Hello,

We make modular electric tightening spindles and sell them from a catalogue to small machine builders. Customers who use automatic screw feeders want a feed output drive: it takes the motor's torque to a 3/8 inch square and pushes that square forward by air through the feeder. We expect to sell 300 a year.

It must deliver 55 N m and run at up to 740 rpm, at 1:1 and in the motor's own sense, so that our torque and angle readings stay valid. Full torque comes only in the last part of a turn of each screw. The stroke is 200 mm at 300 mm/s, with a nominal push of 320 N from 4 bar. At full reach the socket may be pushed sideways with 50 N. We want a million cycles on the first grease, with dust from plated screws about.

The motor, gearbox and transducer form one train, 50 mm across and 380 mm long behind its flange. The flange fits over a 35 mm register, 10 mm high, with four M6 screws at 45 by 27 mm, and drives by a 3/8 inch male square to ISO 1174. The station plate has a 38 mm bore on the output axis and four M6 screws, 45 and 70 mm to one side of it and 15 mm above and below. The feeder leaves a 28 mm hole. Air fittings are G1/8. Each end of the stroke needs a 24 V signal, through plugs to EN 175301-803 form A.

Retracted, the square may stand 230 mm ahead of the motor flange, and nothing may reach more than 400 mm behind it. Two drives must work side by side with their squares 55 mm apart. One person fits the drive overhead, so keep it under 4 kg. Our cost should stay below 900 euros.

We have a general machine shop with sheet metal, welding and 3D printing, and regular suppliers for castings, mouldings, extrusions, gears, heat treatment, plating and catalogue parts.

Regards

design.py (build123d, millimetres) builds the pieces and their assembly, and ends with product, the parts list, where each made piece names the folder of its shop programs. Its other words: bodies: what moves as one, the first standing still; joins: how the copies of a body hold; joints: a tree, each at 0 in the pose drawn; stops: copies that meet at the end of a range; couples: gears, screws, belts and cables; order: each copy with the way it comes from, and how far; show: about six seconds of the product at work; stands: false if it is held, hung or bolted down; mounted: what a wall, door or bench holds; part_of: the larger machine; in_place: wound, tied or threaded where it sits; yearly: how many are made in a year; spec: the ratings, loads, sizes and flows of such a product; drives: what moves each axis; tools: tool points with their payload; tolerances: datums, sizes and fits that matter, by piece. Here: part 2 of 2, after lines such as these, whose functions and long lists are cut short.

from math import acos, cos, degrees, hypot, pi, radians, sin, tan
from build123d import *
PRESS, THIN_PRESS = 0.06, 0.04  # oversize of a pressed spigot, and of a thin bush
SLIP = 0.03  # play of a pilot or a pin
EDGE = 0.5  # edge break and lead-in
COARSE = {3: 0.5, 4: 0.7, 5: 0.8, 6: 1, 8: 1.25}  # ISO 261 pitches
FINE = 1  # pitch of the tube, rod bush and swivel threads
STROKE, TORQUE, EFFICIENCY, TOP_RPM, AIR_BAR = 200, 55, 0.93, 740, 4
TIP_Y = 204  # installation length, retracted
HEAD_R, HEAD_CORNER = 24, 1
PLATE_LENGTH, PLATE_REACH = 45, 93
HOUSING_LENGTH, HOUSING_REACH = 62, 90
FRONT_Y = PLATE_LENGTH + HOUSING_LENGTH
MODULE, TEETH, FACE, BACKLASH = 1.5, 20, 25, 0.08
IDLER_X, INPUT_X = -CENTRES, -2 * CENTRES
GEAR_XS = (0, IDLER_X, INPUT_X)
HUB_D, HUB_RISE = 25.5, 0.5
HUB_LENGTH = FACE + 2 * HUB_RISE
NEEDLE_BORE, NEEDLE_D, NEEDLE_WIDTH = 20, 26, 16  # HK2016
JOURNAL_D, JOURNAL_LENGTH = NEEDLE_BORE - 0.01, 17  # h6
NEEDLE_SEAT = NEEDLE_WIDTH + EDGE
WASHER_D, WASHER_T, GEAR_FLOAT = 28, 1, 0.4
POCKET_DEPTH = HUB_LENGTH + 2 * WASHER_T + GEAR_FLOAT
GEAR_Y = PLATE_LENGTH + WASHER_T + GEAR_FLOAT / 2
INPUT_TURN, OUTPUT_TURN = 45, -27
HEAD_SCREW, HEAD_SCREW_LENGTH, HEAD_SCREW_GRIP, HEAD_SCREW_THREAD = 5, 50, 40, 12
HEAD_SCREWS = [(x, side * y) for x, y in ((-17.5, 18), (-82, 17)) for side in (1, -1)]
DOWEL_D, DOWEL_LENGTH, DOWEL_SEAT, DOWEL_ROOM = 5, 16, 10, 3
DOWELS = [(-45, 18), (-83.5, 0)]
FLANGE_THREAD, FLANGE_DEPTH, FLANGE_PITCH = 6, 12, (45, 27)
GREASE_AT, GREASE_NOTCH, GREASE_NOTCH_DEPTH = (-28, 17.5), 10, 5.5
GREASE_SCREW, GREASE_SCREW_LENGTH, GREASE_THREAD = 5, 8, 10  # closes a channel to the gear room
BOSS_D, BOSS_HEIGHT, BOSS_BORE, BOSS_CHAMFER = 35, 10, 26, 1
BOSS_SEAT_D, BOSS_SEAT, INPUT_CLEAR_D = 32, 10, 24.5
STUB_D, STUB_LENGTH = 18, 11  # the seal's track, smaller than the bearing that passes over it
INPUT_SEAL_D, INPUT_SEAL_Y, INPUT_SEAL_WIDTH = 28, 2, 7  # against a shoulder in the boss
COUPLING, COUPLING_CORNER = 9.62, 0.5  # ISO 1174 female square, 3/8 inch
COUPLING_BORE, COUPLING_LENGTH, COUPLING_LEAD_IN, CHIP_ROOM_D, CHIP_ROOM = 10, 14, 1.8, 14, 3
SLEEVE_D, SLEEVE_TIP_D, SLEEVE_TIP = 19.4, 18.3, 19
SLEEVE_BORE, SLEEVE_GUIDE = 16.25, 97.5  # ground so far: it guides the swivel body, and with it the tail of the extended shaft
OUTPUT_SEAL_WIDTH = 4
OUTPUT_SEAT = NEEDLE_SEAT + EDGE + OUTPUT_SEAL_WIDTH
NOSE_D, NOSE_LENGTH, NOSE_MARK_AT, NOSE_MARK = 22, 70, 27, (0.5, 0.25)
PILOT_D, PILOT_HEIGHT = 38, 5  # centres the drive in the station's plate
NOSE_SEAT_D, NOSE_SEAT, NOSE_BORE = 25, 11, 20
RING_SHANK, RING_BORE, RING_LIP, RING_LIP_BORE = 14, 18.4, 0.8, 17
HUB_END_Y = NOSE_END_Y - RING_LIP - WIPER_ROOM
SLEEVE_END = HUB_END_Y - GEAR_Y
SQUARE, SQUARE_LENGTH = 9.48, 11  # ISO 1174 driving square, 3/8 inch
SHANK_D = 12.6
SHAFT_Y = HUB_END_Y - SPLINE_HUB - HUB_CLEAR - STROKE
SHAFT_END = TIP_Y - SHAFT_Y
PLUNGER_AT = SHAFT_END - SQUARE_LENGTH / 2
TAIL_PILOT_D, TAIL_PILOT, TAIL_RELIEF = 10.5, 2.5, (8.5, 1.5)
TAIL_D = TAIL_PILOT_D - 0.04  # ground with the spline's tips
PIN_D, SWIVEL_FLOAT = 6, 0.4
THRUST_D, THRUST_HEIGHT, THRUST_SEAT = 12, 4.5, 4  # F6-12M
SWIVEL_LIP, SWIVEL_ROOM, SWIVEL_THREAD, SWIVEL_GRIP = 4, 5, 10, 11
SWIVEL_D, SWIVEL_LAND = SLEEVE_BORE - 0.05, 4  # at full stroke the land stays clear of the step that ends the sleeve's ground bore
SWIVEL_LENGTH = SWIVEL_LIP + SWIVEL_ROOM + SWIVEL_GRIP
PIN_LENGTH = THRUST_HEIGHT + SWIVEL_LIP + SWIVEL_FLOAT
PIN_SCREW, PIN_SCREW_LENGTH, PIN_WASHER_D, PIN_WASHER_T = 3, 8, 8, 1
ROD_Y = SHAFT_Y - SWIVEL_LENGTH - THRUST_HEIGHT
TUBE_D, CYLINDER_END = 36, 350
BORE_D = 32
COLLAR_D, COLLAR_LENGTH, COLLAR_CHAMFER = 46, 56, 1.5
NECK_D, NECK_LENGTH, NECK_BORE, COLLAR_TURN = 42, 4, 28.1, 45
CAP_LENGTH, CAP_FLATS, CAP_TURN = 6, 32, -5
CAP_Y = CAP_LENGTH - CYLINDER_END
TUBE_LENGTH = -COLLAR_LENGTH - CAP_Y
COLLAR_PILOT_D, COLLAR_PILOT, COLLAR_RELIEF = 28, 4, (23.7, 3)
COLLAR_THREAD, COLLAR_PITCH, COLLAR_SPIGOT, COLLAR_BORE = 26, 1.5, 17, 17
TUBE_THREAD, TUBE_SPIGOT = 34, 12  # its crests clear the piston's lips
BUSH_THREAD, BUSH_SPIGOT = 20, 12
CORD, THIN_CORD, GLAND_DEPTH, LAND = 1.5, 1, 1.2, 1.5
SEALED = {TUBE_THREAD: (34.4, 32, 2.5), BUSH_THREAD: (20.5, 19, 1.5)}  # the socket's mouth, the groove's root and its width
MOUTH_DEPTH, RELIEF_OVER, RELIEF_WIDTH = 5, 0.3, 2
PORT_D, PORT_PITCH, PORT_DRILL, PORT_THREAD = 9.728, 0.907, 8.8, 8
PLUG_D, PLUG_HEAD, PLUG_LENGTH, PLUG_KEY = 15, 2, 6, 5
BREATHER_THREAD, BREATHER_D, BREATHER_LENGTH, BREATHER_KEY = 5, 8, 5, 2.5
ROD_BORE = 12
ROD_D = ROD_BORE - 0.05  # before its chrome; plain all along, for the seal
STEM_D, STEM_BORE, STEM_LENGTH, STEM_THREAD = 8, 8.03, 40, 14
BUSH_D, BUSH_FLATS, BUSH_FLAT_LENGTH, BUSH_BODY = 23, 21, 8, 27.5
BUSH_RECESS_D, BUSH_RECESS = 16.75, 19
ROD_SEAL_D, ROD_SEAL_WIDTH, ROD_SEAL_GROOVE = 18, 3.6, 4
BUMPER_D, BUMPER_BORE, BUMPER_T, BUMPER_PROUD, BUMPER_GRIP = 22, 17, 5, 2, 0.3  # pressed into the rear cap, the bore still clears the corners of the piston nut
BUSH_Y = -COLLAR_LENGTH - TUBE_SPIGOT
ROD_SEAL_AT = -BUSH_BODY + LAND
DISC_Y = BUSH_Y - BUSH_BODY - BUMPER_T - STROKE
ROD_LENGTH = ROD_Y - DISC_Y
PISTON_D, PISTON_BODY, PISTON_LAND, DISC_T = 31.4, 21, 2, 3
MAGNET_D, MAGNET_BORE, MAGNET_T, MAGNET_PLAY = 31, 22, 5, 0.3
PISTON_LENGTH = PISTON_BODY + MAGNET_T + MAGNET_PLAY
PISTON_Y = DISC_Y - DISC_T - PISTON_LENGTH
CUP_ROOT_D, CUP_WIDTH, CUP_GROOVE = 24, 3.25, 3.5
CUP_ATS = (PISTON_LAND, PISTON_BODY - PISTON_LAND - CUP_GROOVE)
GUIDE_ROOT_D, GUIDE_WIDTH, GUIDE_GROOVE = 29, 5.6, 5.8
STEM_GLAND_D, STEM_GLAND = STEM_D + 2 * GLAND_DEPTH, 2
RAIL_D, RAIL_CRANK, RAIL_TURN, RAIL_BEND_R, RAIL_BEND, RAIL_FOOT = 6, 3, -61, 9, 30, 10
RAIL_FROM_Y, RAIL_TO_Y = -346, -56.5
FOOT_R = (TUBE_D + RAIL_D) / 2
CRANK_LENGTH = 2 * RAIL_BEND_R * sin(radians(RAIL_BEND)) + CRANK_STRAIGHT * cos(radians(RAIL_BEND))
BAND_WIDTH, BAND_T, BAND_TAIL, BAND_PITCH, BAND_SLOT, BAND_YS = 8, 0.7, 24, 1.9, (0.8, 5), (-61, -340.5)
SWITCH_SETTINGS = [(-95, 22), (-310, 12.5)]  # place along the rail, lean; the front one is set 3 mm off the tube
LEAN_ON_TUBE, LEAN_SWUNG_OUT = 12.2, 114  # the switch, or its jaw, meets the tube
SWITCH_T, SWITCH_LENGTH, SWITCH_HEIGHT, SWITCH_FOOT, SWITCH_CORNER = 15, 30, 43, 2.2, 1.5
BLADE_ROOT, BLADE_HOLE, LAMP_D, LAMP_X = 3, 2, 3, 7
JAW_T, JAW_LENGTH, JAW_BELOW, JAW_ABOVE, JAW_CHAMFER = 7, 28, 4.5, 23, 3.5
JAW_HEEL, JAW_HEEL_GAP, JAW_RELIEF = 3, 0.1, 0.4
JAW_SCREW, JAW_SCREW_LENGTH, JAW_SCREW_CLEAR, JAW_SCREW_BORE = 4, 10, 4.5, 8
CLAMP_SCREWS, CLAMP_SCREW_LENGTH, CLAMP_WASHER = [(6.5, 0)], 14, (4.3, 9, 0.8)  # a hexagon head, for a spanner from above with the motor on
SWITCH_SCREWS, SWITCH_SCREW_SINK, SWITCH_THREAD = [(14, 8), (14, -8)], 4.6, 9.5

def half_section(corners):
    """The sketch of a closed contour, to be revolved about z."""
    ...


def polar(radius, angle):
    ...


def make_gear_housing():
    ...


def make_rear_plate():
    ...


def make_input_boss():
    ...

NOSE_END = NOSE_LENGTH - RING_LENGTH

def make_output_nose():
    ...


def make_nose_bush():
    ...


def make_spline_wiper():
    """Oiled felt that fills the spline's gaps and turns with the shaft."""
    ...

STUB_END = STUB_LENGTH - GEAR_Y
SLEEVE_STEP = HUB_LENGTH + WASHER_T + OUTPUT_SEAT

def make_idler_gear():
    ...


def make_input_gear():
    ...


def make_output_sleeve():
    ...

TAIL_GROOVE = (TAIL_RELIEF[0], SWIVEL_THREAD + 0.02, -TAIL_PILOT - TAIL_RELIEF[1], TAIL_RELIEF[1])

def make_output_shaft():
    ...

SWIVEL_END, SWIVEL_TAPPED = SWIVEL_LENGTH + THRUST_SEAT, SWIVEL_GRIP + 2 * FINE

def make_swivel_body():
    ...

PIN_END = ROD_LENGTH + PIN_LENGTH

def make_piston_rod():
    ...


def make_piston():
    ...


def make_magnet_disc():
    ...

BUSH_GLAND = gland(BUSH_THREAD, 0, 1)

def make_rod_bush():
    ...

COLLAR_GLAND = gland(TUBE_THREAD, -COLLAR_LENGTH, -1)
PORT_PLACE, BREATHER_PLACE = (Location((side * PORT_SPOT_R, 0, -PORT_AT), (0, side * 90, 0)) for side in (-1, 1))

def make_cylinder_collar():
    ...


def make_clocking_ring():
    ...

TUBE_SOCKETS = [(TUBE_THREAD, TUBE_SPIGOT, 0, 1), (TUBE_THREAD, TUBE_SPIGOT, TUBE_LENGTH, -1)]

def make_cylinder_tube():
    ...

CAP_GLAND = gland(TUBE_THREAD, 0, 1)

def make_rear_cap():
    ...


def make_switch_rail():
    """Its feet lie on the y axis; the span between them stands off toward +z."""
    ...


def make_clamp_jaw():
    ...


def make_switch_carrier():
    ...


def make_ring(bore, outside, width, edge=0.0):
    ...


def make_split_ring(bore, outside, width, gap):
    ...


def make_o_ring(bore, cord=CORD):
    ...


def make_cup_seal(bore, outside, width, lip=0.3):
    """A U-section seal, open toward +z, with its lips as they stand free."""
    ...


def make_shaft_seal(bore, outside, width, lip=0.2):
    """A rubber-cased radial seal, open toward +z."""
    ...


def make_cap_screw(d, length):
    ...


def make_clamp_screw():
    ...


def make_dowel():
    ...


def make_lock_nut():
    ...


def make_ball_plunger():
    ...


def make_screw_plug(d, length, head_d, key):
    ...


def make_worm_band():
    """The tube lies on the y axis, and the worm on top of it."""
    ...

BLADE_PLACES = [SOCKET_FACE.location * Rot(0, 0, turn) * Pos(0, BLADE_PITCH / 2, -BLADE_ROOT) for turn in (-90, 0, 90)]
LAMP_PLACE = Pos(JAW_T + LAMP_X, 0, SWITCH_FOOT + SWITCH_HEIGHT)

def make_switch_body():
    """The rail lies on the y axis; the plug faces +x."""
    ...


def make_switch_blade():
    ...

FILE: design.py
def make_switch_lamp():
    with BuildPart() as lamp:
        revolve(half_section([(0, -LAMP_D), (LAMP_D + 1, -LAMP_D), (LAMP_D + 1, 1 - LAMP_D), (LAMP_D, 1 - LAMP_D), (LAMP_D, 0.9, -0.8), (0, 0.9)]))
    return lamp.part


def station(y, x=0, turn=0):
    """The place of a round piece that points forward; its -y is on top before the turn."""
    return Location((x, y, HEAD_R), (-90, 0, 0)) * Rot(0, 0, turn)


def backward(y, turn=0):
    return station(y, turn=turn) * Rot(180, 0, 0)


def on_rail(y, lean):
    span_r = FOOT_R + RAIL_CRANK
    return Location((span_r * sin(radians(RAIL_TURN)), y, HEAD_R + span_r * cos(radians(RAIL_TURN))), (0, -lean, 0))


if __name__ == "__main__":
    needle_bearing = make_ring(JOURNAL_D + SLIP, NEEDLE_D, NEEDLE_WIDTH, 0.4)
    thrust_washer = make_ring(NEEDLE_BORE + 0.1, WASHER_D, WASHER_T, 0.25)
    head_screw, jaw_screw, dowel = make_cap_screw(HEAD_SCREW, HEAD_SCREW_LENGTH), make_cap_screw(JAW_SCREW, JAW_SCREW_LENGTH), make_dowel()
    piston_seal, bumper = make_cup_seal(CUP_ROOT_D, BORE_D, CUP_WIDTH), make_ring(BUMPER_BORE, BUMPER_D, BUMPER_T, EDGE)
    tube_o_ring, worm_band = make_o_ring(COLLAR_GLAND[0]), make_worm_band()
    output_seal, port_plug = make_shaft_seal(NEEDLE_BORE, NEEDLE_D, OUTPUT_SEAL_WIDTH), make_screw_plug(PORT_D, PLUG_LENGTH, PLUG_D, PLUG_KEY)
    switch_carrier, clamp_jaw, clamp_screw, clamp_washer = make_switch_carrier(), make_clamp_jaw(), make_clamp_screw(), make_ring(*CLAMP_WASHER)
    switch_body, switch_blade, switch_lamp = make_switch_body(), make_switch_blade(), make_switch_lamp()
    switches = [on_rail(*setting) for setting in SWITCH_SETTINGS]
    inner_jaw, outer_jaw = Rot(0, -90, 0) * Rot(180, 0, 0), Rot(0, -90, 0)
    shaft, collar = station(SHAFT_Y, turn=OUTPUT_TURN), station(0, turn=COLLAR_TURN)
    floor_y, gland_mid = PLATE_LENGTH + POCKET_DEPTH, LAND + COLLAR_GLAND[3] / 2

    assembly = Compound(children=[
        station(PLATE_LENGTH) * make_gear_housing(),  # Gear housing-1
        station(0) * make_rear_plate(),  # Rear plate-1
        *[station(PLATE_LENGTH) * Pos(x, y, HEAD_SCREW_GRIP) * head_screw for x, y in HEAD_SCREWS],  # Housing screw
        *[station(PLATE_LENGTH) * Pos(x, y, DOWEL_SEAT - DOWEL_LENGTH) * dowel for x, y in DOWELS],  # Dowel
        *[station(y, x) * needle_bearing for y in (floor_y + EDGE, PLATE_LENGTH - NEEDLE_SEAT) for x in GEAR_XS],  # Needle bearing
        *[station(y, x) * thrust_washer for y in (floor_y - WASHER_T, PLATE_LENGTH) for x in GEAR_XS],  # Thrust washer
        station(FRONT_Y - GREASE_NOTCH_DEPTH) * Pos(*GREASE_AT) * make_cap_screw(GREASE_SCREW, GREASE_SCREW_LENGTH),  # Grease plug-1
        station(GEAR_Y, INPUT_X, INPUT_TURN) * make_input_gear(),  # Input gear-1
        station(GEAR_Y, IDLER_X, 180 / TEETH - INPUT_TURN) * make_idler_gear(),  # Idler gear-1
        station(GEAR_Y, turn=OUTPUT_TURN) * make_output_sleeve(),  # Output sleeve-1
        station(0, INPUT_X) * make_input_boss(),  # Input boss-1
        station(INPUT_SEAL_Y, INPUT_X) * make_shaft_seal(STUB_D, INPUT_SEAL_D, INPUT_SEAL_WIDTH),  # Input seal-1
        *[place * output_seal for place in (backward(floor_y + OUTPUT_SEAT), station(PLATE_LENGTH - OUTPUT_SEAT))],  # Output seal
        station(FRONT_Y) * make_output_nose(),  # Output nose-1
        station(FRONT_Y + NOSE_END) * make_nose_bush(),  # Nose guide bush-1
        station(HUB_END_Y, turn=OUTPUT_TURN) * make_spline_wiper(),  # Spline wiper-1
        shaft * make_output_shaft(),  # Output shaft-1
        shaft * Location((0, -SQUARE / 2, PLUNGER_AT), (90, 0, 0)) * make_ball_plunger(),  # Ball plunger-1
        backward(SHAFT_Y, OUTPUT_TURN) * make_swivel_body(),  # Swivel body-1
        backward(ROD_Y + THRUST_HEIGHT) * make_ring(PIN_D + 0.2, THRUST_D, THRUST_HEIGHT * 2 / 3, 0.2),  # Thrust bearing housing ring-1
        station(ROD_Y) * make_ring(PIN_D, THRUST_D - 0.2, THRUST_HEIGHT / 3, 0.2),  # Thrust bearing shaft ring-1
        station(ROD_Y + PIN_LENGTH) * make_ring(PIN_SCREW + 0.2, PIN_WASHER_D, PIN_WASHER_T),  # Swivel washer-1
        station(ROD_Y + PIN_LENGTH + PIN_WASHER_T) * make_cap_screw(PIN_SCREW, PIN_SCREW_LENGTH),  # Swivel screw-1
        station(DISC_Y) * make_piston_rod(),  # Piston rod-1
        station(DISC_Y - DISC_T) * make_magnet_disc(),  # Magnet disc-1
        station(PISTON_Y + PISTON_BODY) * make_ring(MAGNET_BORE, MAGNET_D, MAGNET_T, EDGE),  # Ring magnet-1
        station(PISTON_Y) * make_piston(),  # Piston-1
        station(PISTON_Y + PISTON_LENGTH - STEM_GLAND / 2) * make_o_ring(STEM_D),  # Piston O-ring-1
        backward(PISTON_Y + CUP_ATS[0] + CUP_GROOVE) * piston_seal,  # Piston seal-1
        station(PISTON_Y + CUP_ATS[1]) * piston_seal,  # Piston seal-2
        station(PISTON_Y + (PISTON_BODY - GUIDE_WIDTH) / 2) * make_split_ring(GUIDE_ROOT_D, BORE_D - 0.1, GUIDE_WIDTH, 1.5),  # Guide band-1
        backward(PISTON_Y) * make_lock_nut(),  # Piston nut-1
        collar * make_cylinder_collar(),  # Cylinder collar-1
        station(-NECK_LENGTH) * make_clocking_ring(),  # Clocking ring-1
        collar * BREATHER_PLACE * make_screw_plug(BREATHER_THREAD, BREATHER_LENGTH, BREATHER_D, BREATHER_KEY),  # Breather-1
        station(BUSH_Y) * make_rod_bush(),  # Rod bush-1
        station(BUSH_Y + LAND + BUSH_GLAND[3] / 2) * make_o_ring(BUSH_GLAND[0], THIN_CORD),  # Bush O-ring-1
        backward(BUSH_Y + ROD_SEAL_AT + ROD_SEAL_GROOVE) * make_cup_seal(ROD_BORE, ROD_SEAL_D, ROD_SEAL_WIDTH),  # Rod seal-1
        *[station(y) * bumper for y in (DISC_Y + STROKE, PISTON_Y - BUMPER_T)],  # Bumper
        station(CAP_Y) * make_cylinder_tube(),  # Cylinder tube-1
        *[station(y) * tube_o_ring for y in (-COLLAR_LENGTH - gland_mid, CAP_Y + gland_mid)],  # Tube O-ring
        station(CAP_Y, turn=CAP_TURN) * make_rear_cap(),  # Rear cap-1
        *[place * port_plug for place in (backward(-CYLINDER_END), collar * PORT_PLACE)],  # Port plug
        Location((0, RAIL_FROM_Y, HEAD_R), (0, RAIL_TURN, 0)) * Pos(0, 0, FOOT_R) * make_switch_rail(),  # Switch rail-1
        *[Pos(0, y, HEAD_R) * worm_band for y in BAND_YS],  # Worm-drive band
        *[place * inner_jaw * switch_carrier for place in switches],  # Switch carrier
        *[place * outer_jaw * clamp_jaw for place in switches],  # Clamp jaw
        *[place * outer_jaw * Pos(x, y, JAW_T) * clamp_washer for place in switches for x, y in CLAMP_SCREWS],  # Clamp washer
        *[place * outer_jaw * Pos(x, y, JAW_T + CLAMP_WASHER[2]) * clamp_screw for place in switches for x, y in CLAMP_SCREWS],  # Clamp screw
        *[place * outer_jaw * Pos(x, y, -JAW_RELIEF - SWITCH_SCREW_SINK) * jaw_screw for place in switches for x, y in SWITCH_SCREWS],  # Switch screw
        *[place * switch_body for place in switches],  # Position switch
        *[place * blade * switch_blade for place in switches for blade in BLADE_PLACES],  # Switch blade
        *[place * LAMP_PLACE * switch_lamp for place in switches],  # Switch lamp
    ])


def copies(piece, *numbers):
    return [f"{piece}-{n}" for n in numbers]


def thread(male, d, pitch, start, end):
    """A thread on a piece's own z axis."""
    return {"male": male, "d": d, "pitch": pitch, "from": [0, 0, start], "to": [0, 0, end]}


def put(names, way, travel):
    return {"put": [names] if isinstance(names, str) else names, "from": way, "travel": travel}


def seat(x, y, z, position, size="H7"):
    """A bore that locates, by a point on its axis."""
    return {"at": [x, y, z], "size": size, "position": position, "ra": 0.8}


def journal(d, z):
    """A ground round on a gear's axis."""
    return {"at": [d / 2, 0, z], "size": "js5", "ra": 0.2}


def fit(d, z, size, ra=0.8, **more):
    """A bore or a round on a turned piece's axis."""
    return {"at": [d / 2, 0, z], "size": size, "ra": ra, **more}


def face(d, z, place=0.05):
    """A shoulder of a turned piece, measured from its datum face."""
    return {"at": [d / 2, 0, z], "place": place}


def turned(datum_face, datum_round, *features):
    """The tolerances of a turned piece; each datum is a diameter and a place along z."""
    return {"general": "ISO 2768-mK", "datums": [[d / 2, 0, z] for d, z in (datum_face, datum_round)], "features": list(features)}


def made(folder, material, finish, **more):
    return {"folder": folder, "material": material, "finish": finish, **more}


def bought(name, material, finish, grams, **more):
    return {"bought": name, "material": material, "finish": finish, "grams": grams, **more}


ALUMINIUM, GEAR_STEEL, ALLOY_STEEL, BRONZE = "aluminium 6061-T6", "case-hardening steel 16MnCr5", "alloy steel 42CrMo4", "phosphor bronze"
SWITCH_NAME = "magnetic cylinder switch, reed contact with lamp, 24 V DC 0.5 A, plug EN 175301-803 form A"
THRUST_NAME = "thrust ball bearing F6-12M, 6 x 12 x 4.5"
FRONT, REAR = [0, 1, 0], [0, -1, 0]
THRUST_FORCE = round(AIR_BAR / 10 * pi * BORE_D ** 2 / 4, -1)
SWITCH_GAP = SWITCH_SETTINGS[0][0] - SWITCH_SETTINGS[1][0] - SWITCH_LENGTH
RAIL_INSET = RAIL_FOOT + CRANK_LENGTH + JAW_LENGTH / 2 - EDGE  # from a rail's end to a jaw that meets its crank
FRONT_SWITCH_TRAVEL = [-SWITCH_GAP, round(RAIL_TO_Y - RAIL_INSET - SWITCH_SETTINGS[0][0], 1)]
REAR_SWITCH_TRAVEL = [round(RAIL_FROM_Y + RAIL_INSET - SWITCH_SETTINGS[1][0], 1), SWITCH_GAP]
RACEWAYS = [journal(JOURNAL_D, z) for z in (-JOURNAL_LENGTH / 2, HUB_LENGTH + JOURNAL_LENGTH / 2)]
GEAR_DATUMS, GEAR_WIDTH = ((HUB_D - 2, 0), (JOURNAL_D, -JOURNAL_LENGTH / 2)), face(HUB_D - 2, HUB_LENGTH)
RETURN_PORT = list((station(0, turn=COLLAR_TURN) * PORT_PLACE * Pos(0, 0, -PORT_THREAD)).position)
FEED_PORT = [0, CAP_Y + 1, HEAD_R]


def radial(turn):
    """The direction from the output axis, turned from upward toward +x."""
    return [sin(radians(turn)), 0, cos(radians(turn))]


def across(lean, way):
    """The direction square to a switch's jaws."""
    return [way * cos(radians(lean)), 0, way * sin(radians(lean))]


def switch_copies(n):
    return [*(f"{piece}-{n}" for piece in ("Switch carrier", "Clamp jaw", "Clamp washer", "Clamp screw", "Position switch", "Switch lamp")),
            *copies("Switch screw", 2 * n - 1, 2 * n), *copies("Switch blade", 3 * n - 2, 3 * n - 1, 3 * n)]


def switch_joint(n, name, travel):
    """With its clamp screw slack, a switch slides along the rail and swings down onto the tube."""
    y, lean = SWITCH_SETTINGS[n - 1]
    return {"name": name, "type": "turn-slide", "on": "head", "moves": name, "at": list(on_rail(y, lean).position), "axis": FRONT,
            "range": {"slide": travel, "turn": [lean - LEAN_SWUNG_OUT, lean - LEAN_ON_TUBE]}, "holds_by": [f"Clamp jaw-{n}", "Switch rail-1"]}


def switch_steps(n):
    lean = SWITCH_SETTINGS[n - 1][1]
    return [{"group": f"switch {n}", "steps": [
                {"put": [f"Position switch-{n}", f"Switch lamp-{n}", *copies("Switch blade", 3 * n - 2, 3 * n - 1, 3 * n)]},
                put(f"Switch carrier-{n}", across(lean, -1), 10),
                put(copies("Switch screw", 2 * n - 1, 2 * n), across(lean, -1), 15)]},
            put(f"@switch {n}", across(lean, 1), 10),
            put(f"Clamp jaw-{n}", across(lean, -1), 10),
            put(f"Clamp washer-{n}", across(lean, -1), 5),
            put(f"Clamp screw-{n}", across(lean, -1), 18)]


product = {
    "name": "Feed output drive for an electric tightening spindle",
    "yearly": 300,
    "pieces": {
        "Gear housing": made("gear_housing", ALUMINIUM, "aluminium"),
        "Rear plate": made("rear_plate", ALUMINIUM, "aluminium", threads=[thread(False, COLLAR_THREAD, COLLAR_PITCH, COLLAR_PILOT + 1, COLLAR_SPIGOT + 2 * COLLAR_PITCH)]),
        "Input boss": made("input_boss", ALLOY_STEEL, "nickel"),
        "Input gear": made("input_gear", GEAR_STEEL, "steel"),
        "Idler gear": made("idler_gear", GEAR_STEEL, "steel"),
        "Output sleeve": made("output_sleeve", GEAR_STEEL, "steel"),
        "Output nose": made("output_nose", ALLOY_STEEL, "nickel"),
        "Nose guide bush": made("nose_bush", BRONZE, "#d8b060 bronze"),
        "Spline wiper": made("spline_wiper", "felt", "grey felt"),
        "Output shaft": made("output_shaft", ALLOY_STEEL, "steel", threads=[thread(True, SWIVEL_THREAD, FINE, -SWIVEL_GRIP, TAIL_GROOVE[2])]),
        "Swivel body": made("swivel_body", BRONZE, "bronze", threads=[thread(False, SWIVEL_THREAD, FINE, TAIL_PILOT + 1, SWIVEL_TAPPED)]),
        "Piston rod": made("piston_rod", "steel C45", "chrome", threads=[thread(True, STEM_D, COARSE[STEM_D], -STEM_LENGTH, STEM_THREAD - STEM_LENGTH)]),
        "Piston": made("piston", ALUMINIUM, "aluminium"),
        "Magnet disc": made("magnet_disc", ALUMINIUM, "aluminium"),
        "Rod bush": made("rod_bush", BRONZE, "bronze", threads=[thread(True, BUSH_THREAD, FINE, LAND + BUSH_GLAND[3], BUSH_SPIGOT)]),
        "Cylinder collar": made("cylinder_collar", ALUMINIUM, "aluminium", threads=[
            thread(True, COLLAR_THREAD, COLLAR_PITCH, COLLAR_PILOT + COLLAR_RELIEF[1], COLLAR_SPIGOT),
            thread(True, TUBE_THREAD, FINE, BUSH_Y, COLLAR_GLAND[2]), thread(False, BUSH_THREAD, FINE, BUSH_Y + MOUTH_DEPTH, BUSH_Y + BUSH_SPIGOT + 1)]),
        "Clocking ring": made("clocking_ring", "stainless steel 303", "stainless steel"),
        "Cylinder tube": made("cylinder_tube", "aluminium 6063-T6", "aluminium", threads=[
            thread(False, TUBE_THREAD, FINE, z + way * MOUTH_DEPTH, z + way * (TUBE_SPIGOT + 1)) for _, _, z, way in TUBE_SOCKETS]),
        "Rear cap": made("rear_cap", ALUMINIUM, "aluminium", threads=[thread(True, TUBE_THREAD, FINE, LAND + CAP_GLAND[3], TUBE_SPIGOT),
                                                                      thread(False, PORT_D, PORT_PITCH, -CAP_LENGTH, PORT_THREAD - CAP_LENGTH)]),
        "Switch rail": made("switch_rail", "stainless steel 304", "stainless steel"),
        "Clamp jaw": made("clamp_jaw", ALUMINIUM, "aluminium"),
        "Switch carrier": made("switch_carrier", ALUMINIUM, "aluminium"),
        "Switch screw": {"bought": f"ISO4762 M{JAW_SCREW}x{JAW_SCREW_LENGTH}"},
        "Housing screw": {"bought": f"ISO4762 M{HEAD_SCREW}x{HEAD_SCREW_LENGTH}"},
        "Grease plug": {"bought": f"ISO4762 M{GREASE_SCREW}x{GREASE_SCREW_LENGTH}"},
        "Clamp screw": {"bought": f"ISO4017 M{JAW_SCREW}x{CLAMP_SCREW_LENGTH}"},
        "Clamp washer": {"bought": f"ISO7089 M{JAW_SCREW}"},
        "Swivel screw": {"bought": f"ISO4762 M{PIN_SCREW}x{PIN_SCREW_LENGTH}"},
        "Piston nut": {"bought": f"ISO7040 M{STEM_D}"},
        "Dowel": {"bought": f"ISO2338 {DOWEL_D}x{DOWEL_LENGTH}"},
        "Tube O-ring": {"bought": "ORING 32x1.5"},
        "Bush O-ring": {"bought": "ORING 19x1"},
        "Piston O-ring": {"bought": "ORING 8x1.5"},
        "Needle bearing": bought("drawn cup needle roller bearing HK2016, 20 x 26 x 16", "bearing steel 100Cr6", "steel", 16),
        "Thrust washer": bought("hardened shim ring DIN 988, 20 x 28 x 1", "spring steel", "steel", 2.4),
        "Thrust bearing shaft ring": bought(THRUST_NAME, "bearing steel 100Cr6", "steel", 0.8),
        "Thrust bearing housing ring": bought(THRUST_NAME, "bearing steel 100Cr6", "steel", 1.4),
        "Swivel washer": bought("hardened washer 3.2 x 8 x 1", "spring steel", "steel", 0.3),
        "Ball plunger": bought("press-in spring plunger with ball, 4 x 5, heavy spring 6 to 12 N", "stainless steel 303", "blackened steel", 0.4),
        "Input seal": bought("radial shaft lip seal 18 x 28 x 7, NBR", "rubber NBR", "black rubber", 4),
        "Output seal": bought("radial shaft lip seal 20 x 26 x 4, NBR", "rubber NBR", "black rubber", 1.8),
        "Piston seal": bought("pneumatic piston lip seal 24 x 32 x 3.25, polyurethane", "TPU", "#2f6fb0 rubber", 1.2),
        "Rod seal": bought("pneumatic rod lip seal 12 x 18 x 3.6, polyurethane", "TPU", "#2f6fb0 rubber", 0.5),
        "Bumper": bought("buffer ring 17 x 22 x 5, polyurethane", "TPU", "#c8a050 rubber", 1),
        "Guide band": bought("slit piston guide ring 29 x 32 x 5.6, filled PTFE", "PTFE", "#5a4a3a plastic", 2, flexible=True),
        "Ring magnet": bought("ring magnet 22 x 31 x 5, bonded ferrite", "ferrite", "dark grey plastic", 6.5),
        "Port plug": bought("protective screw plug G1/8, polyethylene", "HDPE", "#e6e4dc plastic", 0.6, threads=[thread(True, PORT_D, PORT_PITCH, 0, -PLUG_LENGTH)]),
        "Breather": bought("breather vent plug M5, sintered bronze filter", "sintered bronze", "bronze", 1.1,
                           threads=[thread(True, BREATHER_THREAD, COARSE[BREATHER_THREAD], 0, -BREATHER_LENGTH)]),
        "Worm-drive band": bought("worm-drive hose clip 30-45, 8 mm band, stainless", "stainless steel 304", "stainless steel", 13),
        "Position switch": bought(SWITCH_NAME, "PA6-GF30", "black plastic", 32, threads=[
            {"male": False, "d": JAW_SCREW, "pitch": COARSE[JAW_SCREW], "from": [JAW_T, y, z], "to": [JAW_T + SWITCH_THREAD, y, z]} for z, y in SWITCH_SCREWS]),
        "Switch blade": bought(SWITCH_NAME, "brass C260", "tin", 0.8),
        "Switch lamp": bought(SWITCH_NAME, "PC", "#e0c020 plastic", 0.1),
    },
    "bodies": {
        "head": ["Gear housing-1"],
        "input": ["Input gear-1"],
        "idler": ["Idler gear-1"],
        "sleeve": ["Output sleeve-1", "Spline wiper-1"],
        "piston": ["Piston-1", "Piston rod-1", "Magnet disc-1", "Ring magnet-1", "Piston O-ring-1", "Piston seal-1", "Piston seal-2", "Guide band-1", "Piston nut-1",
                   "Thrust bearing shaft ring-1", "Swivel washer-1", "Swivel screw-1"],
        "shaft": ["Output shaft-1", "Ball plunger-1", "Swivel body-1", "Thrust bearing housing ring-1"],
        "front switch": switch_copies(1),
        "rear switch": switch_copies(2),
    },
    # Housing screws, swivel screw and the threads of swivel, rod bush, collar and tube take thread locker; the head's joint and the grease plug take sealant.
    # Greased for life with lithium EP grease NLGI 2 with MoS2: 12 g in the gear room, 1 g in the nose behind its bush, 4 g on spline, sleeve bore and swivel.
    # The cylinder takes 2 g of pneumatic grease, and the felt wiper is soaked in oil ISO VG 68.
    "joins": [
        *([bearing, "Gear housing-1", "press"] for bearing in copies("Needle bearing", 1, 2, 3)),
        *([bearing, "Rear plate-1", "press"] for bearing in copies("Needle bearing", 4, 5, 6)),
        *([pin, "Gear housing-1", "press"] for pin in copies("Dowel", 1, 2)),
        ["Output seal-1", "Gear housing-1", "press"], ["Output seal-2", "Rear plate-1", "press"], ["Output nose-1", "Gear housing-1", "press"], ["Nose guide bush-1", "Output nose-1", "press"],
        ["Input boss-1", "Rear plate-1", "press"], ["Input seal-1", "Input boss-1", "press"], ["Ball plunger-1", "Output shaft-1", "press"],
        # The bumpers are pushed past a barb, which then holds them.
        ["Bumper-1", "Rod bush-1", "press"], ["Bumper-2", "Rear cap-1", "press"],
        *([band, held, "clamp"] for band in copies("Worm-drive band", 1, 2) for held in ("Cylinder tube-1", "Switch rail-1")),
    ],
    "joints": [
        {"name": "input", "type": "hinge", "on": "head", "moves": "input", "at": [INPUT_X, GEAR_Y, HEAD_R], "axis": FRONT},
        {"name": "idler", "type": "hinge", "on": "head", "moves": "idler", "at": [IDLER_X, GEAR_Y, HEAD_R], "axis": FRONT},
        {"name": "output", "type": "hinge", "on": "head", "moves": "sleeve", "at": [0, GEAR_Y, HEAD_R], "axis": FRONT},
        {"name": "feed", "type": "slide", "on": "head", "moves": "piston", "at": [0, DISC_Y, HEAD_R], "axis": FRONT, "range": [0, STROKE]},
        {"name": "swivel", "type": "hinge", "on": "piston", "moves": "shaft", "at": [0, SHAFT_Y, HEAD_R], "axis": FRONT},
        switch_joint(1, "front switch", FRONT_SWITCH_TRAVEL),
        switch_joint(2, "rear switch", REAR_SWITCH_TRAVEL),
    ],
    "stops": [
        {"joint": "feed", "at": 0, "between": ["Piston-1", "Bumper-2"]},
        {"joint": "feed", "at": STROKE, "between": ["Magnet disc-1", "Bumper-1"]},
        {"joint": "front switch.slide", "at": FRONT_SWITCH_TRAVEL[0], "between": ["Position switch-1", "Position switch-2"]},
        {"joint": "front switch.slide", "at": FRONT_SWITCH_TRAVEL[1], "between": ["Switch carrier-1", "Switch rail-1"]},
        {"joint": "rear switch.slide", "at": REAR_SWITCH_TRAVEL[0], "between": ["Switch carrier-2", "Switch rail-1"]},
        {"joint": "rear switch.slide", "at": REAR_SWITCH_TRAVEL[1], "between": ["Position switch-2", "Position switch-1"]},
    ],
    "couples": [
        {"follows": "idler", "drive": "input", "ratio": -1, "between": ["Idler gear-1", "Input gear-1"]},
        {"follows": "output", "drive": "idler", "ratio": -1, "between": ["Output sleeve-1", "Idler gear-1"]},
        # Not a gear pair: the shaft slides in the sleeve's broached spline and turns with it
        {"follows": "swivel", "drive": "output", "ratio": 1, "between": ["Output shaft-1", "Output sleeve-1"]},
    ],
    # The motor, gearbox and transducer that turn the input are modules of their own.
    # Each switch takes 24 V DC, 0.5 A at most, from the station through its own plug; the unit has no cable.
    "drives": [{"joint": "feed", "by": ["Cylinder tube-1", "Piston-1"], "rated": THRUST_FORCE, "peak": THRUST_FORCE, "speed": 300}],
    "tools": [{"on": "Output shaft-1", "at": [0, TIP_Y, HEAD_R], "payload_kg": 0.2}],
    "order": [
        {"put": ["Gear housing-1"]},
        put("Output seal-1", REAR, 55),
        put(copies("Needle bearing", 1, 2, 3), REAR, 50),
        put(copies("Dowel", 1, 2), REAR, 15),
        {"group": "nose", "steps": [{"put": ["Output nose-1"]}, put("Nose guide bush-1", FRONT, 20)]},  # the bush is sized with a ball once it is in
        put("@nose", FRONT, 15),
        put("Spline wiper-1", FRONT, 10),  # folded in through the lip
        put(copies("Thrust washer", 1, 2, 3), REAR, 35),
        put("Output sleeve-1", REAR, 140),
        put("Idler gear-1", REAR, 65),
        put("Input gear-1", REAR, 65),
        put(copies("Thrust washer", 4, 5, 6), REAR, 50),
        {"group": "plate", "steps": [{"put": ["Rear plate-1"]}, put("Output seal-2", FRONT, 25), put(copies("Needle bearing", 4, 5, 6), FRONT, 20)]},
        put("@plate", REAR, 50),
        put(copies("Housing screw", 1, 2, 3, 4), FRONT, 75),
        put("Grease plug-1", FRONT, 15),  # once the gear room is filled through its hole
        {"group": "boss", "steps": [{"put": ["Input boss-1"]}, put("Input seal-1", FRONT, 15)]},
        put("@boss", REAR, 15),
        {"group": "ram", "steps": [
            {"put": ["Piston rod-1"]},
            put(["Thrust bearing shaft ring-1", "Thrust bearing housing ring-1"], FRONT, 12),
            put("Swivel body-1", FRONT, 15),
            put("Swivel washer-1", FRONT, 20),
            put("Swivel screw-1", FRONT, 28),  # 1.3 N m
            put("Output shaft-1", FRONT, 15),  # 8 N m, between its square and the swivel's flats
            put("Ball plunger-1", radial(OUTPUT_TURN), 8),
            {"group": "collar", "steps": [{"put": ["Rod bush-1"]}, put("Rod seal-1", REAR, 12), put("Bumper-1", REAR, 6), put("Bush O-ring-1", FRONT, 12),
                                          put("Cylinder collar-1", FRONT, 15), put("Tube O-ring-1", REAR, 46),
                                          put("Clocking ring-1", FRONT, 25),  # faced after a trial fit of the bare collar in the plate
                                          put("Breather-1", radial(COLLAR_TURN + 90), 10), put("Port plug-2", radial(COLLAR_TURN - 90), 10)]},
            put("@collar", REAR, 360),
            put("Magnet disc-1", REAR, 45),
            {"group": "piston", "steps": [{"put": ["Piston-1"]}, {"put": ["Guide band-1"], "in_place": "opened"}, put("Piston seal-1", REAR, 10), put("Piston seal-2", FRONT, 15),
                                          put("Ring magnet-1", FRONT, 10), put("Piston O-ring-1", FRONT, 5)]},
            put("@piston", REAR, 45),
            put("Piston nut-1", REAR, 15),  # 6 N m
        ]},
        put("@ram", REAR, 220),  # 30 N m on the collar's flats
        put("Cylinder tube-1", REAR, 290),
        {"group": "cap", "steps": [{"put": ["Rear cap-1"]}, put("Bumper-2", FRONT, 6), put("Tube O-ring-2", FRONT, 20)]},
        put("@cap", REAR, 25),
        put("Port plug-1", REAR, 10),  # both plugs give way to the station's air fittings
        # The bands go on slack and are drawn up over the rail; each is one piece in its tightened shape
        put("Worm-drive band-1", REAR, 300),
        {"group": "switches", "steps": [{"put": ["Switch rail-1"]}, *switch_steps(1), *switch_steps(2)]},
        {"put": ["@switches"], "path": [[0, -12, 0], [-20, -12, 30]]},
        put("Worm-drive band-2", REAR, 20),
    ],
    "show": [
        {"move": {"feed": 150, "input": 180}, "seconds": 1.5},
        {"move": {"feed": STROKE, "input": 1440}, "seconds": 2.5, "steady": True},
        {"move": {"input": 1530}, "seconds": 0.8},
        {"move": {"feed": 0}, "seconds": 1.4},
    ],
    "stands": False,
    "mounted": ["Gear housing-1"],
    "part_of": "electric tightening spindle",
    "spec": {
        "size": [None, TIP_Y + CYLINDER_END + PLUG_HEAD, None], "grams": 3500, "rpm": TOP_RPM,
        "work": [{"drive": "feed", "by": "fluid", "out": "feed", "travel": STROKE, "newtons": round(0.85 * THRUST_FORCE), "rated": THRUST_FORCE},
                 {"drive": "input", "by": "motor", "out": "swivel", "travel": 360, "newtons": 1000 * TORQUE, "rated": round(1000 * TORQUE / EFFICIENCY)}],
        "loads": [{"joint": "output", "newton_metres": TORQUE}, {"in": "Cylinder tube-1", "bar": AIR_BAR},
                  {"on": "Output shaft-1", "newtons": THRUST_FORCE, "way": REAR, "at": [0, TIP_Y, HEAD_R]}],
        "flows": [{"of": "air", "bar": AIR_BAR, "bore": 3, "in": FEED_PORT, "out": [0, PISTON_Y + STROKE / 2, HEAD_R], "open": {"feed": STROKE}},
                  {"of": "air", "bar": AIR_BAR, "bore": 1.5, "in": FEED_PORT, "out": [0, PISTON_Y - 1, HEAD_R + (BORE_D + BUMPER_D) / 4], "open": {"feed": 0}},
                  {"of": "air", "bar": AIR_BAR, "bore": 3, "in": RETURN_PORT, "out": [0, DISC_Y + STROKE / 2, HEAD_R + (BORE_D + ROD_BORE) / 4]}],
        "mates": [["Rear cap-1", "G1/8"], ["Cylinder collar-1", "G1/8"], ["Rear plate-1", f"M{FLANGE_THREAD}"], ["Gear housing-1", f"M{FLANGE_THREAD}"]],
    },
    "tolerances": {
        "Gear housing": {"general": "ISO 2768-mK", "datums": [[0, 20, 0], *([x, y, 3] for x, y in DOWELS)], "features": [
            *(seat(x, y, 3, 0.02) for x, y in DOWELS), *(seat(x, 0, POCKET_DEPTH + 8, 0.02, "JS6") for x in GEAR_XS), seat(0, 0, HOUSING_LENGTH - 4, 0.02),
            face(WASHER_D + 2, POCKET_DEPTH)]},
        "Rear plate": {"general": "ISO 2768-mK", "datums": [[0, 20, PLATE_LENGTH], *([x, y, PLATE_LENGTH - 3] for x, y in DOWELS)], "features": [
            *(seat(x, y, PLATE_LENGTH - 3, 0.02) for x, y in DOWELS), *(seat(x, 0, PLATE_LENGTH - 8, 0.02, "JS6") for x in GEAR_XS),
            seat(INPUT_X, 0, BOSS_SEAT / 2, 0.03), seat(0, 0, COLLAR_PILOT / 2, 0.03)]},

        "Input gear": turned(*GEAR_DATUMS, *RACEWAYS, GEAR_WIDTH, fit(STUB_D, STUB_END - STUB_LENGTH / 2, "h8", 0.4),
                             *({"at": [side * COUPLING / 2, COUPLING / 3, COUPLING_LENGTH / 2 - GEAR_Y], "place": 0.02} for side in (1, -1))),
        "Idler gear": turned(*GEAR_DATUMS, *RACEWAYS, GEAR_WIDTH),
        "Output sleeve": turned(*GEAR_DATUMS, *RACEWAYS, GEAR_WIDTH, fit(SLEEVE_TIP_D, SLEEVE_END - SLEEVE_TIP / 2, "h6", 0.4, position=0.02),
                                fit(SLEEVE_BORE, SLEEVE_STEP, "H7", 0.4, position=0.03)),
        "Input boss": turned((BOSS_D - 1, 0), (BOSS_SEAT_D + PRESS, BOSS_SEAT / 2), fit(BOSS_SEAT_D + PRESS, BOSS_SEAT / 2, "js7"), fit(BOSS_D, -BOSS_HEIGHT / 2, "h8", position=0.03),
                             fit(BOSS_BORE, -BOSS_HEIGHT / 2, "H8", position=0.03), fit(INPUT_SEAL_D, BOSS_SEAT / 2, "H8", 1.6)),
        "Output nose": turned((PILOT_D - 6, 0), (NOSE_SEAT_D + PRESS, -NOSE_SEAT / 2), fit(NOSE_SEAT_D + PRESS, -NOSE_SEAT / 2, "js7"), fit(PILOT_D - SLIP, PILOT_HEIGHT / 2, "h7", position=0.03),
                              fit(NOSE_BORE, NOSE_END - RING_SHANK / 2, "H7", position=0.04)),
        "Nose guide bush": turned((NOSE_D, 0), (NOSE_BORE + THIN_PRESS, -RING_SHANK / 2), fit(NOSE_BORE + THIN_PRESS, -RING_SHANK / 2, "js7"), fit(RING_BORE, -RING_SHANK / 2, "H7", position=0.02)),
        "Output shaft": turned((SHANK_D - 0.5, 0), (TAIL_D, -TAIL_PILOT / 2), fit(TAIL_D, -TAIL_PILOT / 2, "js6"),
                               *({"at": [*polar(SQUARE / 2, k * pi / 2), SHAFT_END - SQUARE_LENGTH + 1], "place": 0.025} for k in range(4))),
        "Swivel body": turned((THRUST_D - 3, SWIVEL_LENGTH), (SWIVEL_D, SWIVEL_END - SWIVEL_LAND / 2), fit(SWIVEL_D, SWIVEL_END - SWIVEL_LAND / 2, "h7"), fit(TAIL_PILOT_D, TAIL_PILOT / 2, "H7", position=0.03),
                              fit(PIN_D, SWIVEL_LENGTH - SWIVEL_LIP / 2, "H7"), face(PIN_WASHER_D, SWIVEL_LENGTH - SWIVEL_LIP)),
        "Piston rod": turned((THRUST_D - 3, ROD_LENGTH), (ROD_D, ROD_LENGTH / 2), fit(ROD_D, ROD_LENGTH / 2, "h7", 0.2), fit(PIN_D - SLIP, PIN_END - PIN_LENGTH / 2, "js7"),
                             fit(STEM_D, -STEM_THREAD, "h8"), face(PIN_D - 1.5, PIN_END)),
        "Piston": turned((STEM_D + 4, 0), (STEM_BORE, PISTON_BODY / 2), fit(STEM_BORE, PISTON_BODY / 2, "H7"), fit(GUIDE_ROOT_D, PISTON_BODY / 2, "h8", 1.6),
                         *(fit(CUP_ROOT_D, z + CUP_GROOVE / 2, "h9", 1.6) for z in CUP_ATS), fit(STEM_GLAND_D, PISTON_LENGTH - STEM_GLAND / 2, "H9", 1.6)),
        "Magnet disc": turned((STEM_D + 3, 0), (STEM_BORE, DISC_T / 2), fit(STEM_BORE, DISC_T / 2, "H8")),
        "Rod bush": turned((BUSH_D - 1, 0), (ROD_BORE, -BUSH_RECESS - 1), fit(ROD_BORE, -BUSH_RECESS - 1, "H7"), fit(SEALED[BUSH_THREAD][0] - 2 * SLIP, LAND / 2, "h8"),
                           fit(BUSH_GLAND[0], BUSH_GLAND[2] + BUSH_GLAND[3] / 2, "h9", 1.6), fit(ROD_SEAL_D, ROD_SEAL_AT + ROD_SEAL_GROOVE / 2, "H10", 1.6)),
        "Cylinder collar": turned((NECK_D - 6, -NECK_LENGTH), (COLLAR_PILOT_D - SLIP, 0), fit(COLLAR_PILOT_D - SLIP, 0, "h7"), fit(SEALED[BUSH_THREAD][0], BUSH_Y + LAND, "H8", position=0.05),
                                  fit(SEALED[TUBE_THREAD][0] - 2 * SLIP, -COLLAR_LENGTH - LAND / 2, "h8", position=0.05), fit(COLLAR_GLAND[0], COLLAR_GLAND[2] + 1, "h9", 1.6)),
        "Clocking ring": turned((NECK_D - 6, 0), (NECK_BORE, NECK_LENGTH / 2), fit(NECK_BORE, NECK_LENGTH / 2, "H10", 1.6)),
        "Cylinder tube": turned((TUBE_D - 0.6, 0), (BORE_D, TUBE_LENGTH / 2), fit(BORE_D, TUBE_LENGTH / 2, "H11", 0.4),
                                *(fit(SEALED[TUBE_THREAD][0], z + way * LAND, "H8") for _, _, z, way in TUBE_SOCKETS)),
        "Rear cap": turned((TUBE_D - 0.6, 0), (SEALED[TUBE_THREAD][0] - 2 * SLIP, LAND / 2), fit(SEALED[TUBE_THREAD][0] - 2 * SLIP, LAND / 2, "h8"), fit(CAP_GLAND[0], CAP_GLAND[2] + 1, "h9", 1.6)),
    },
}
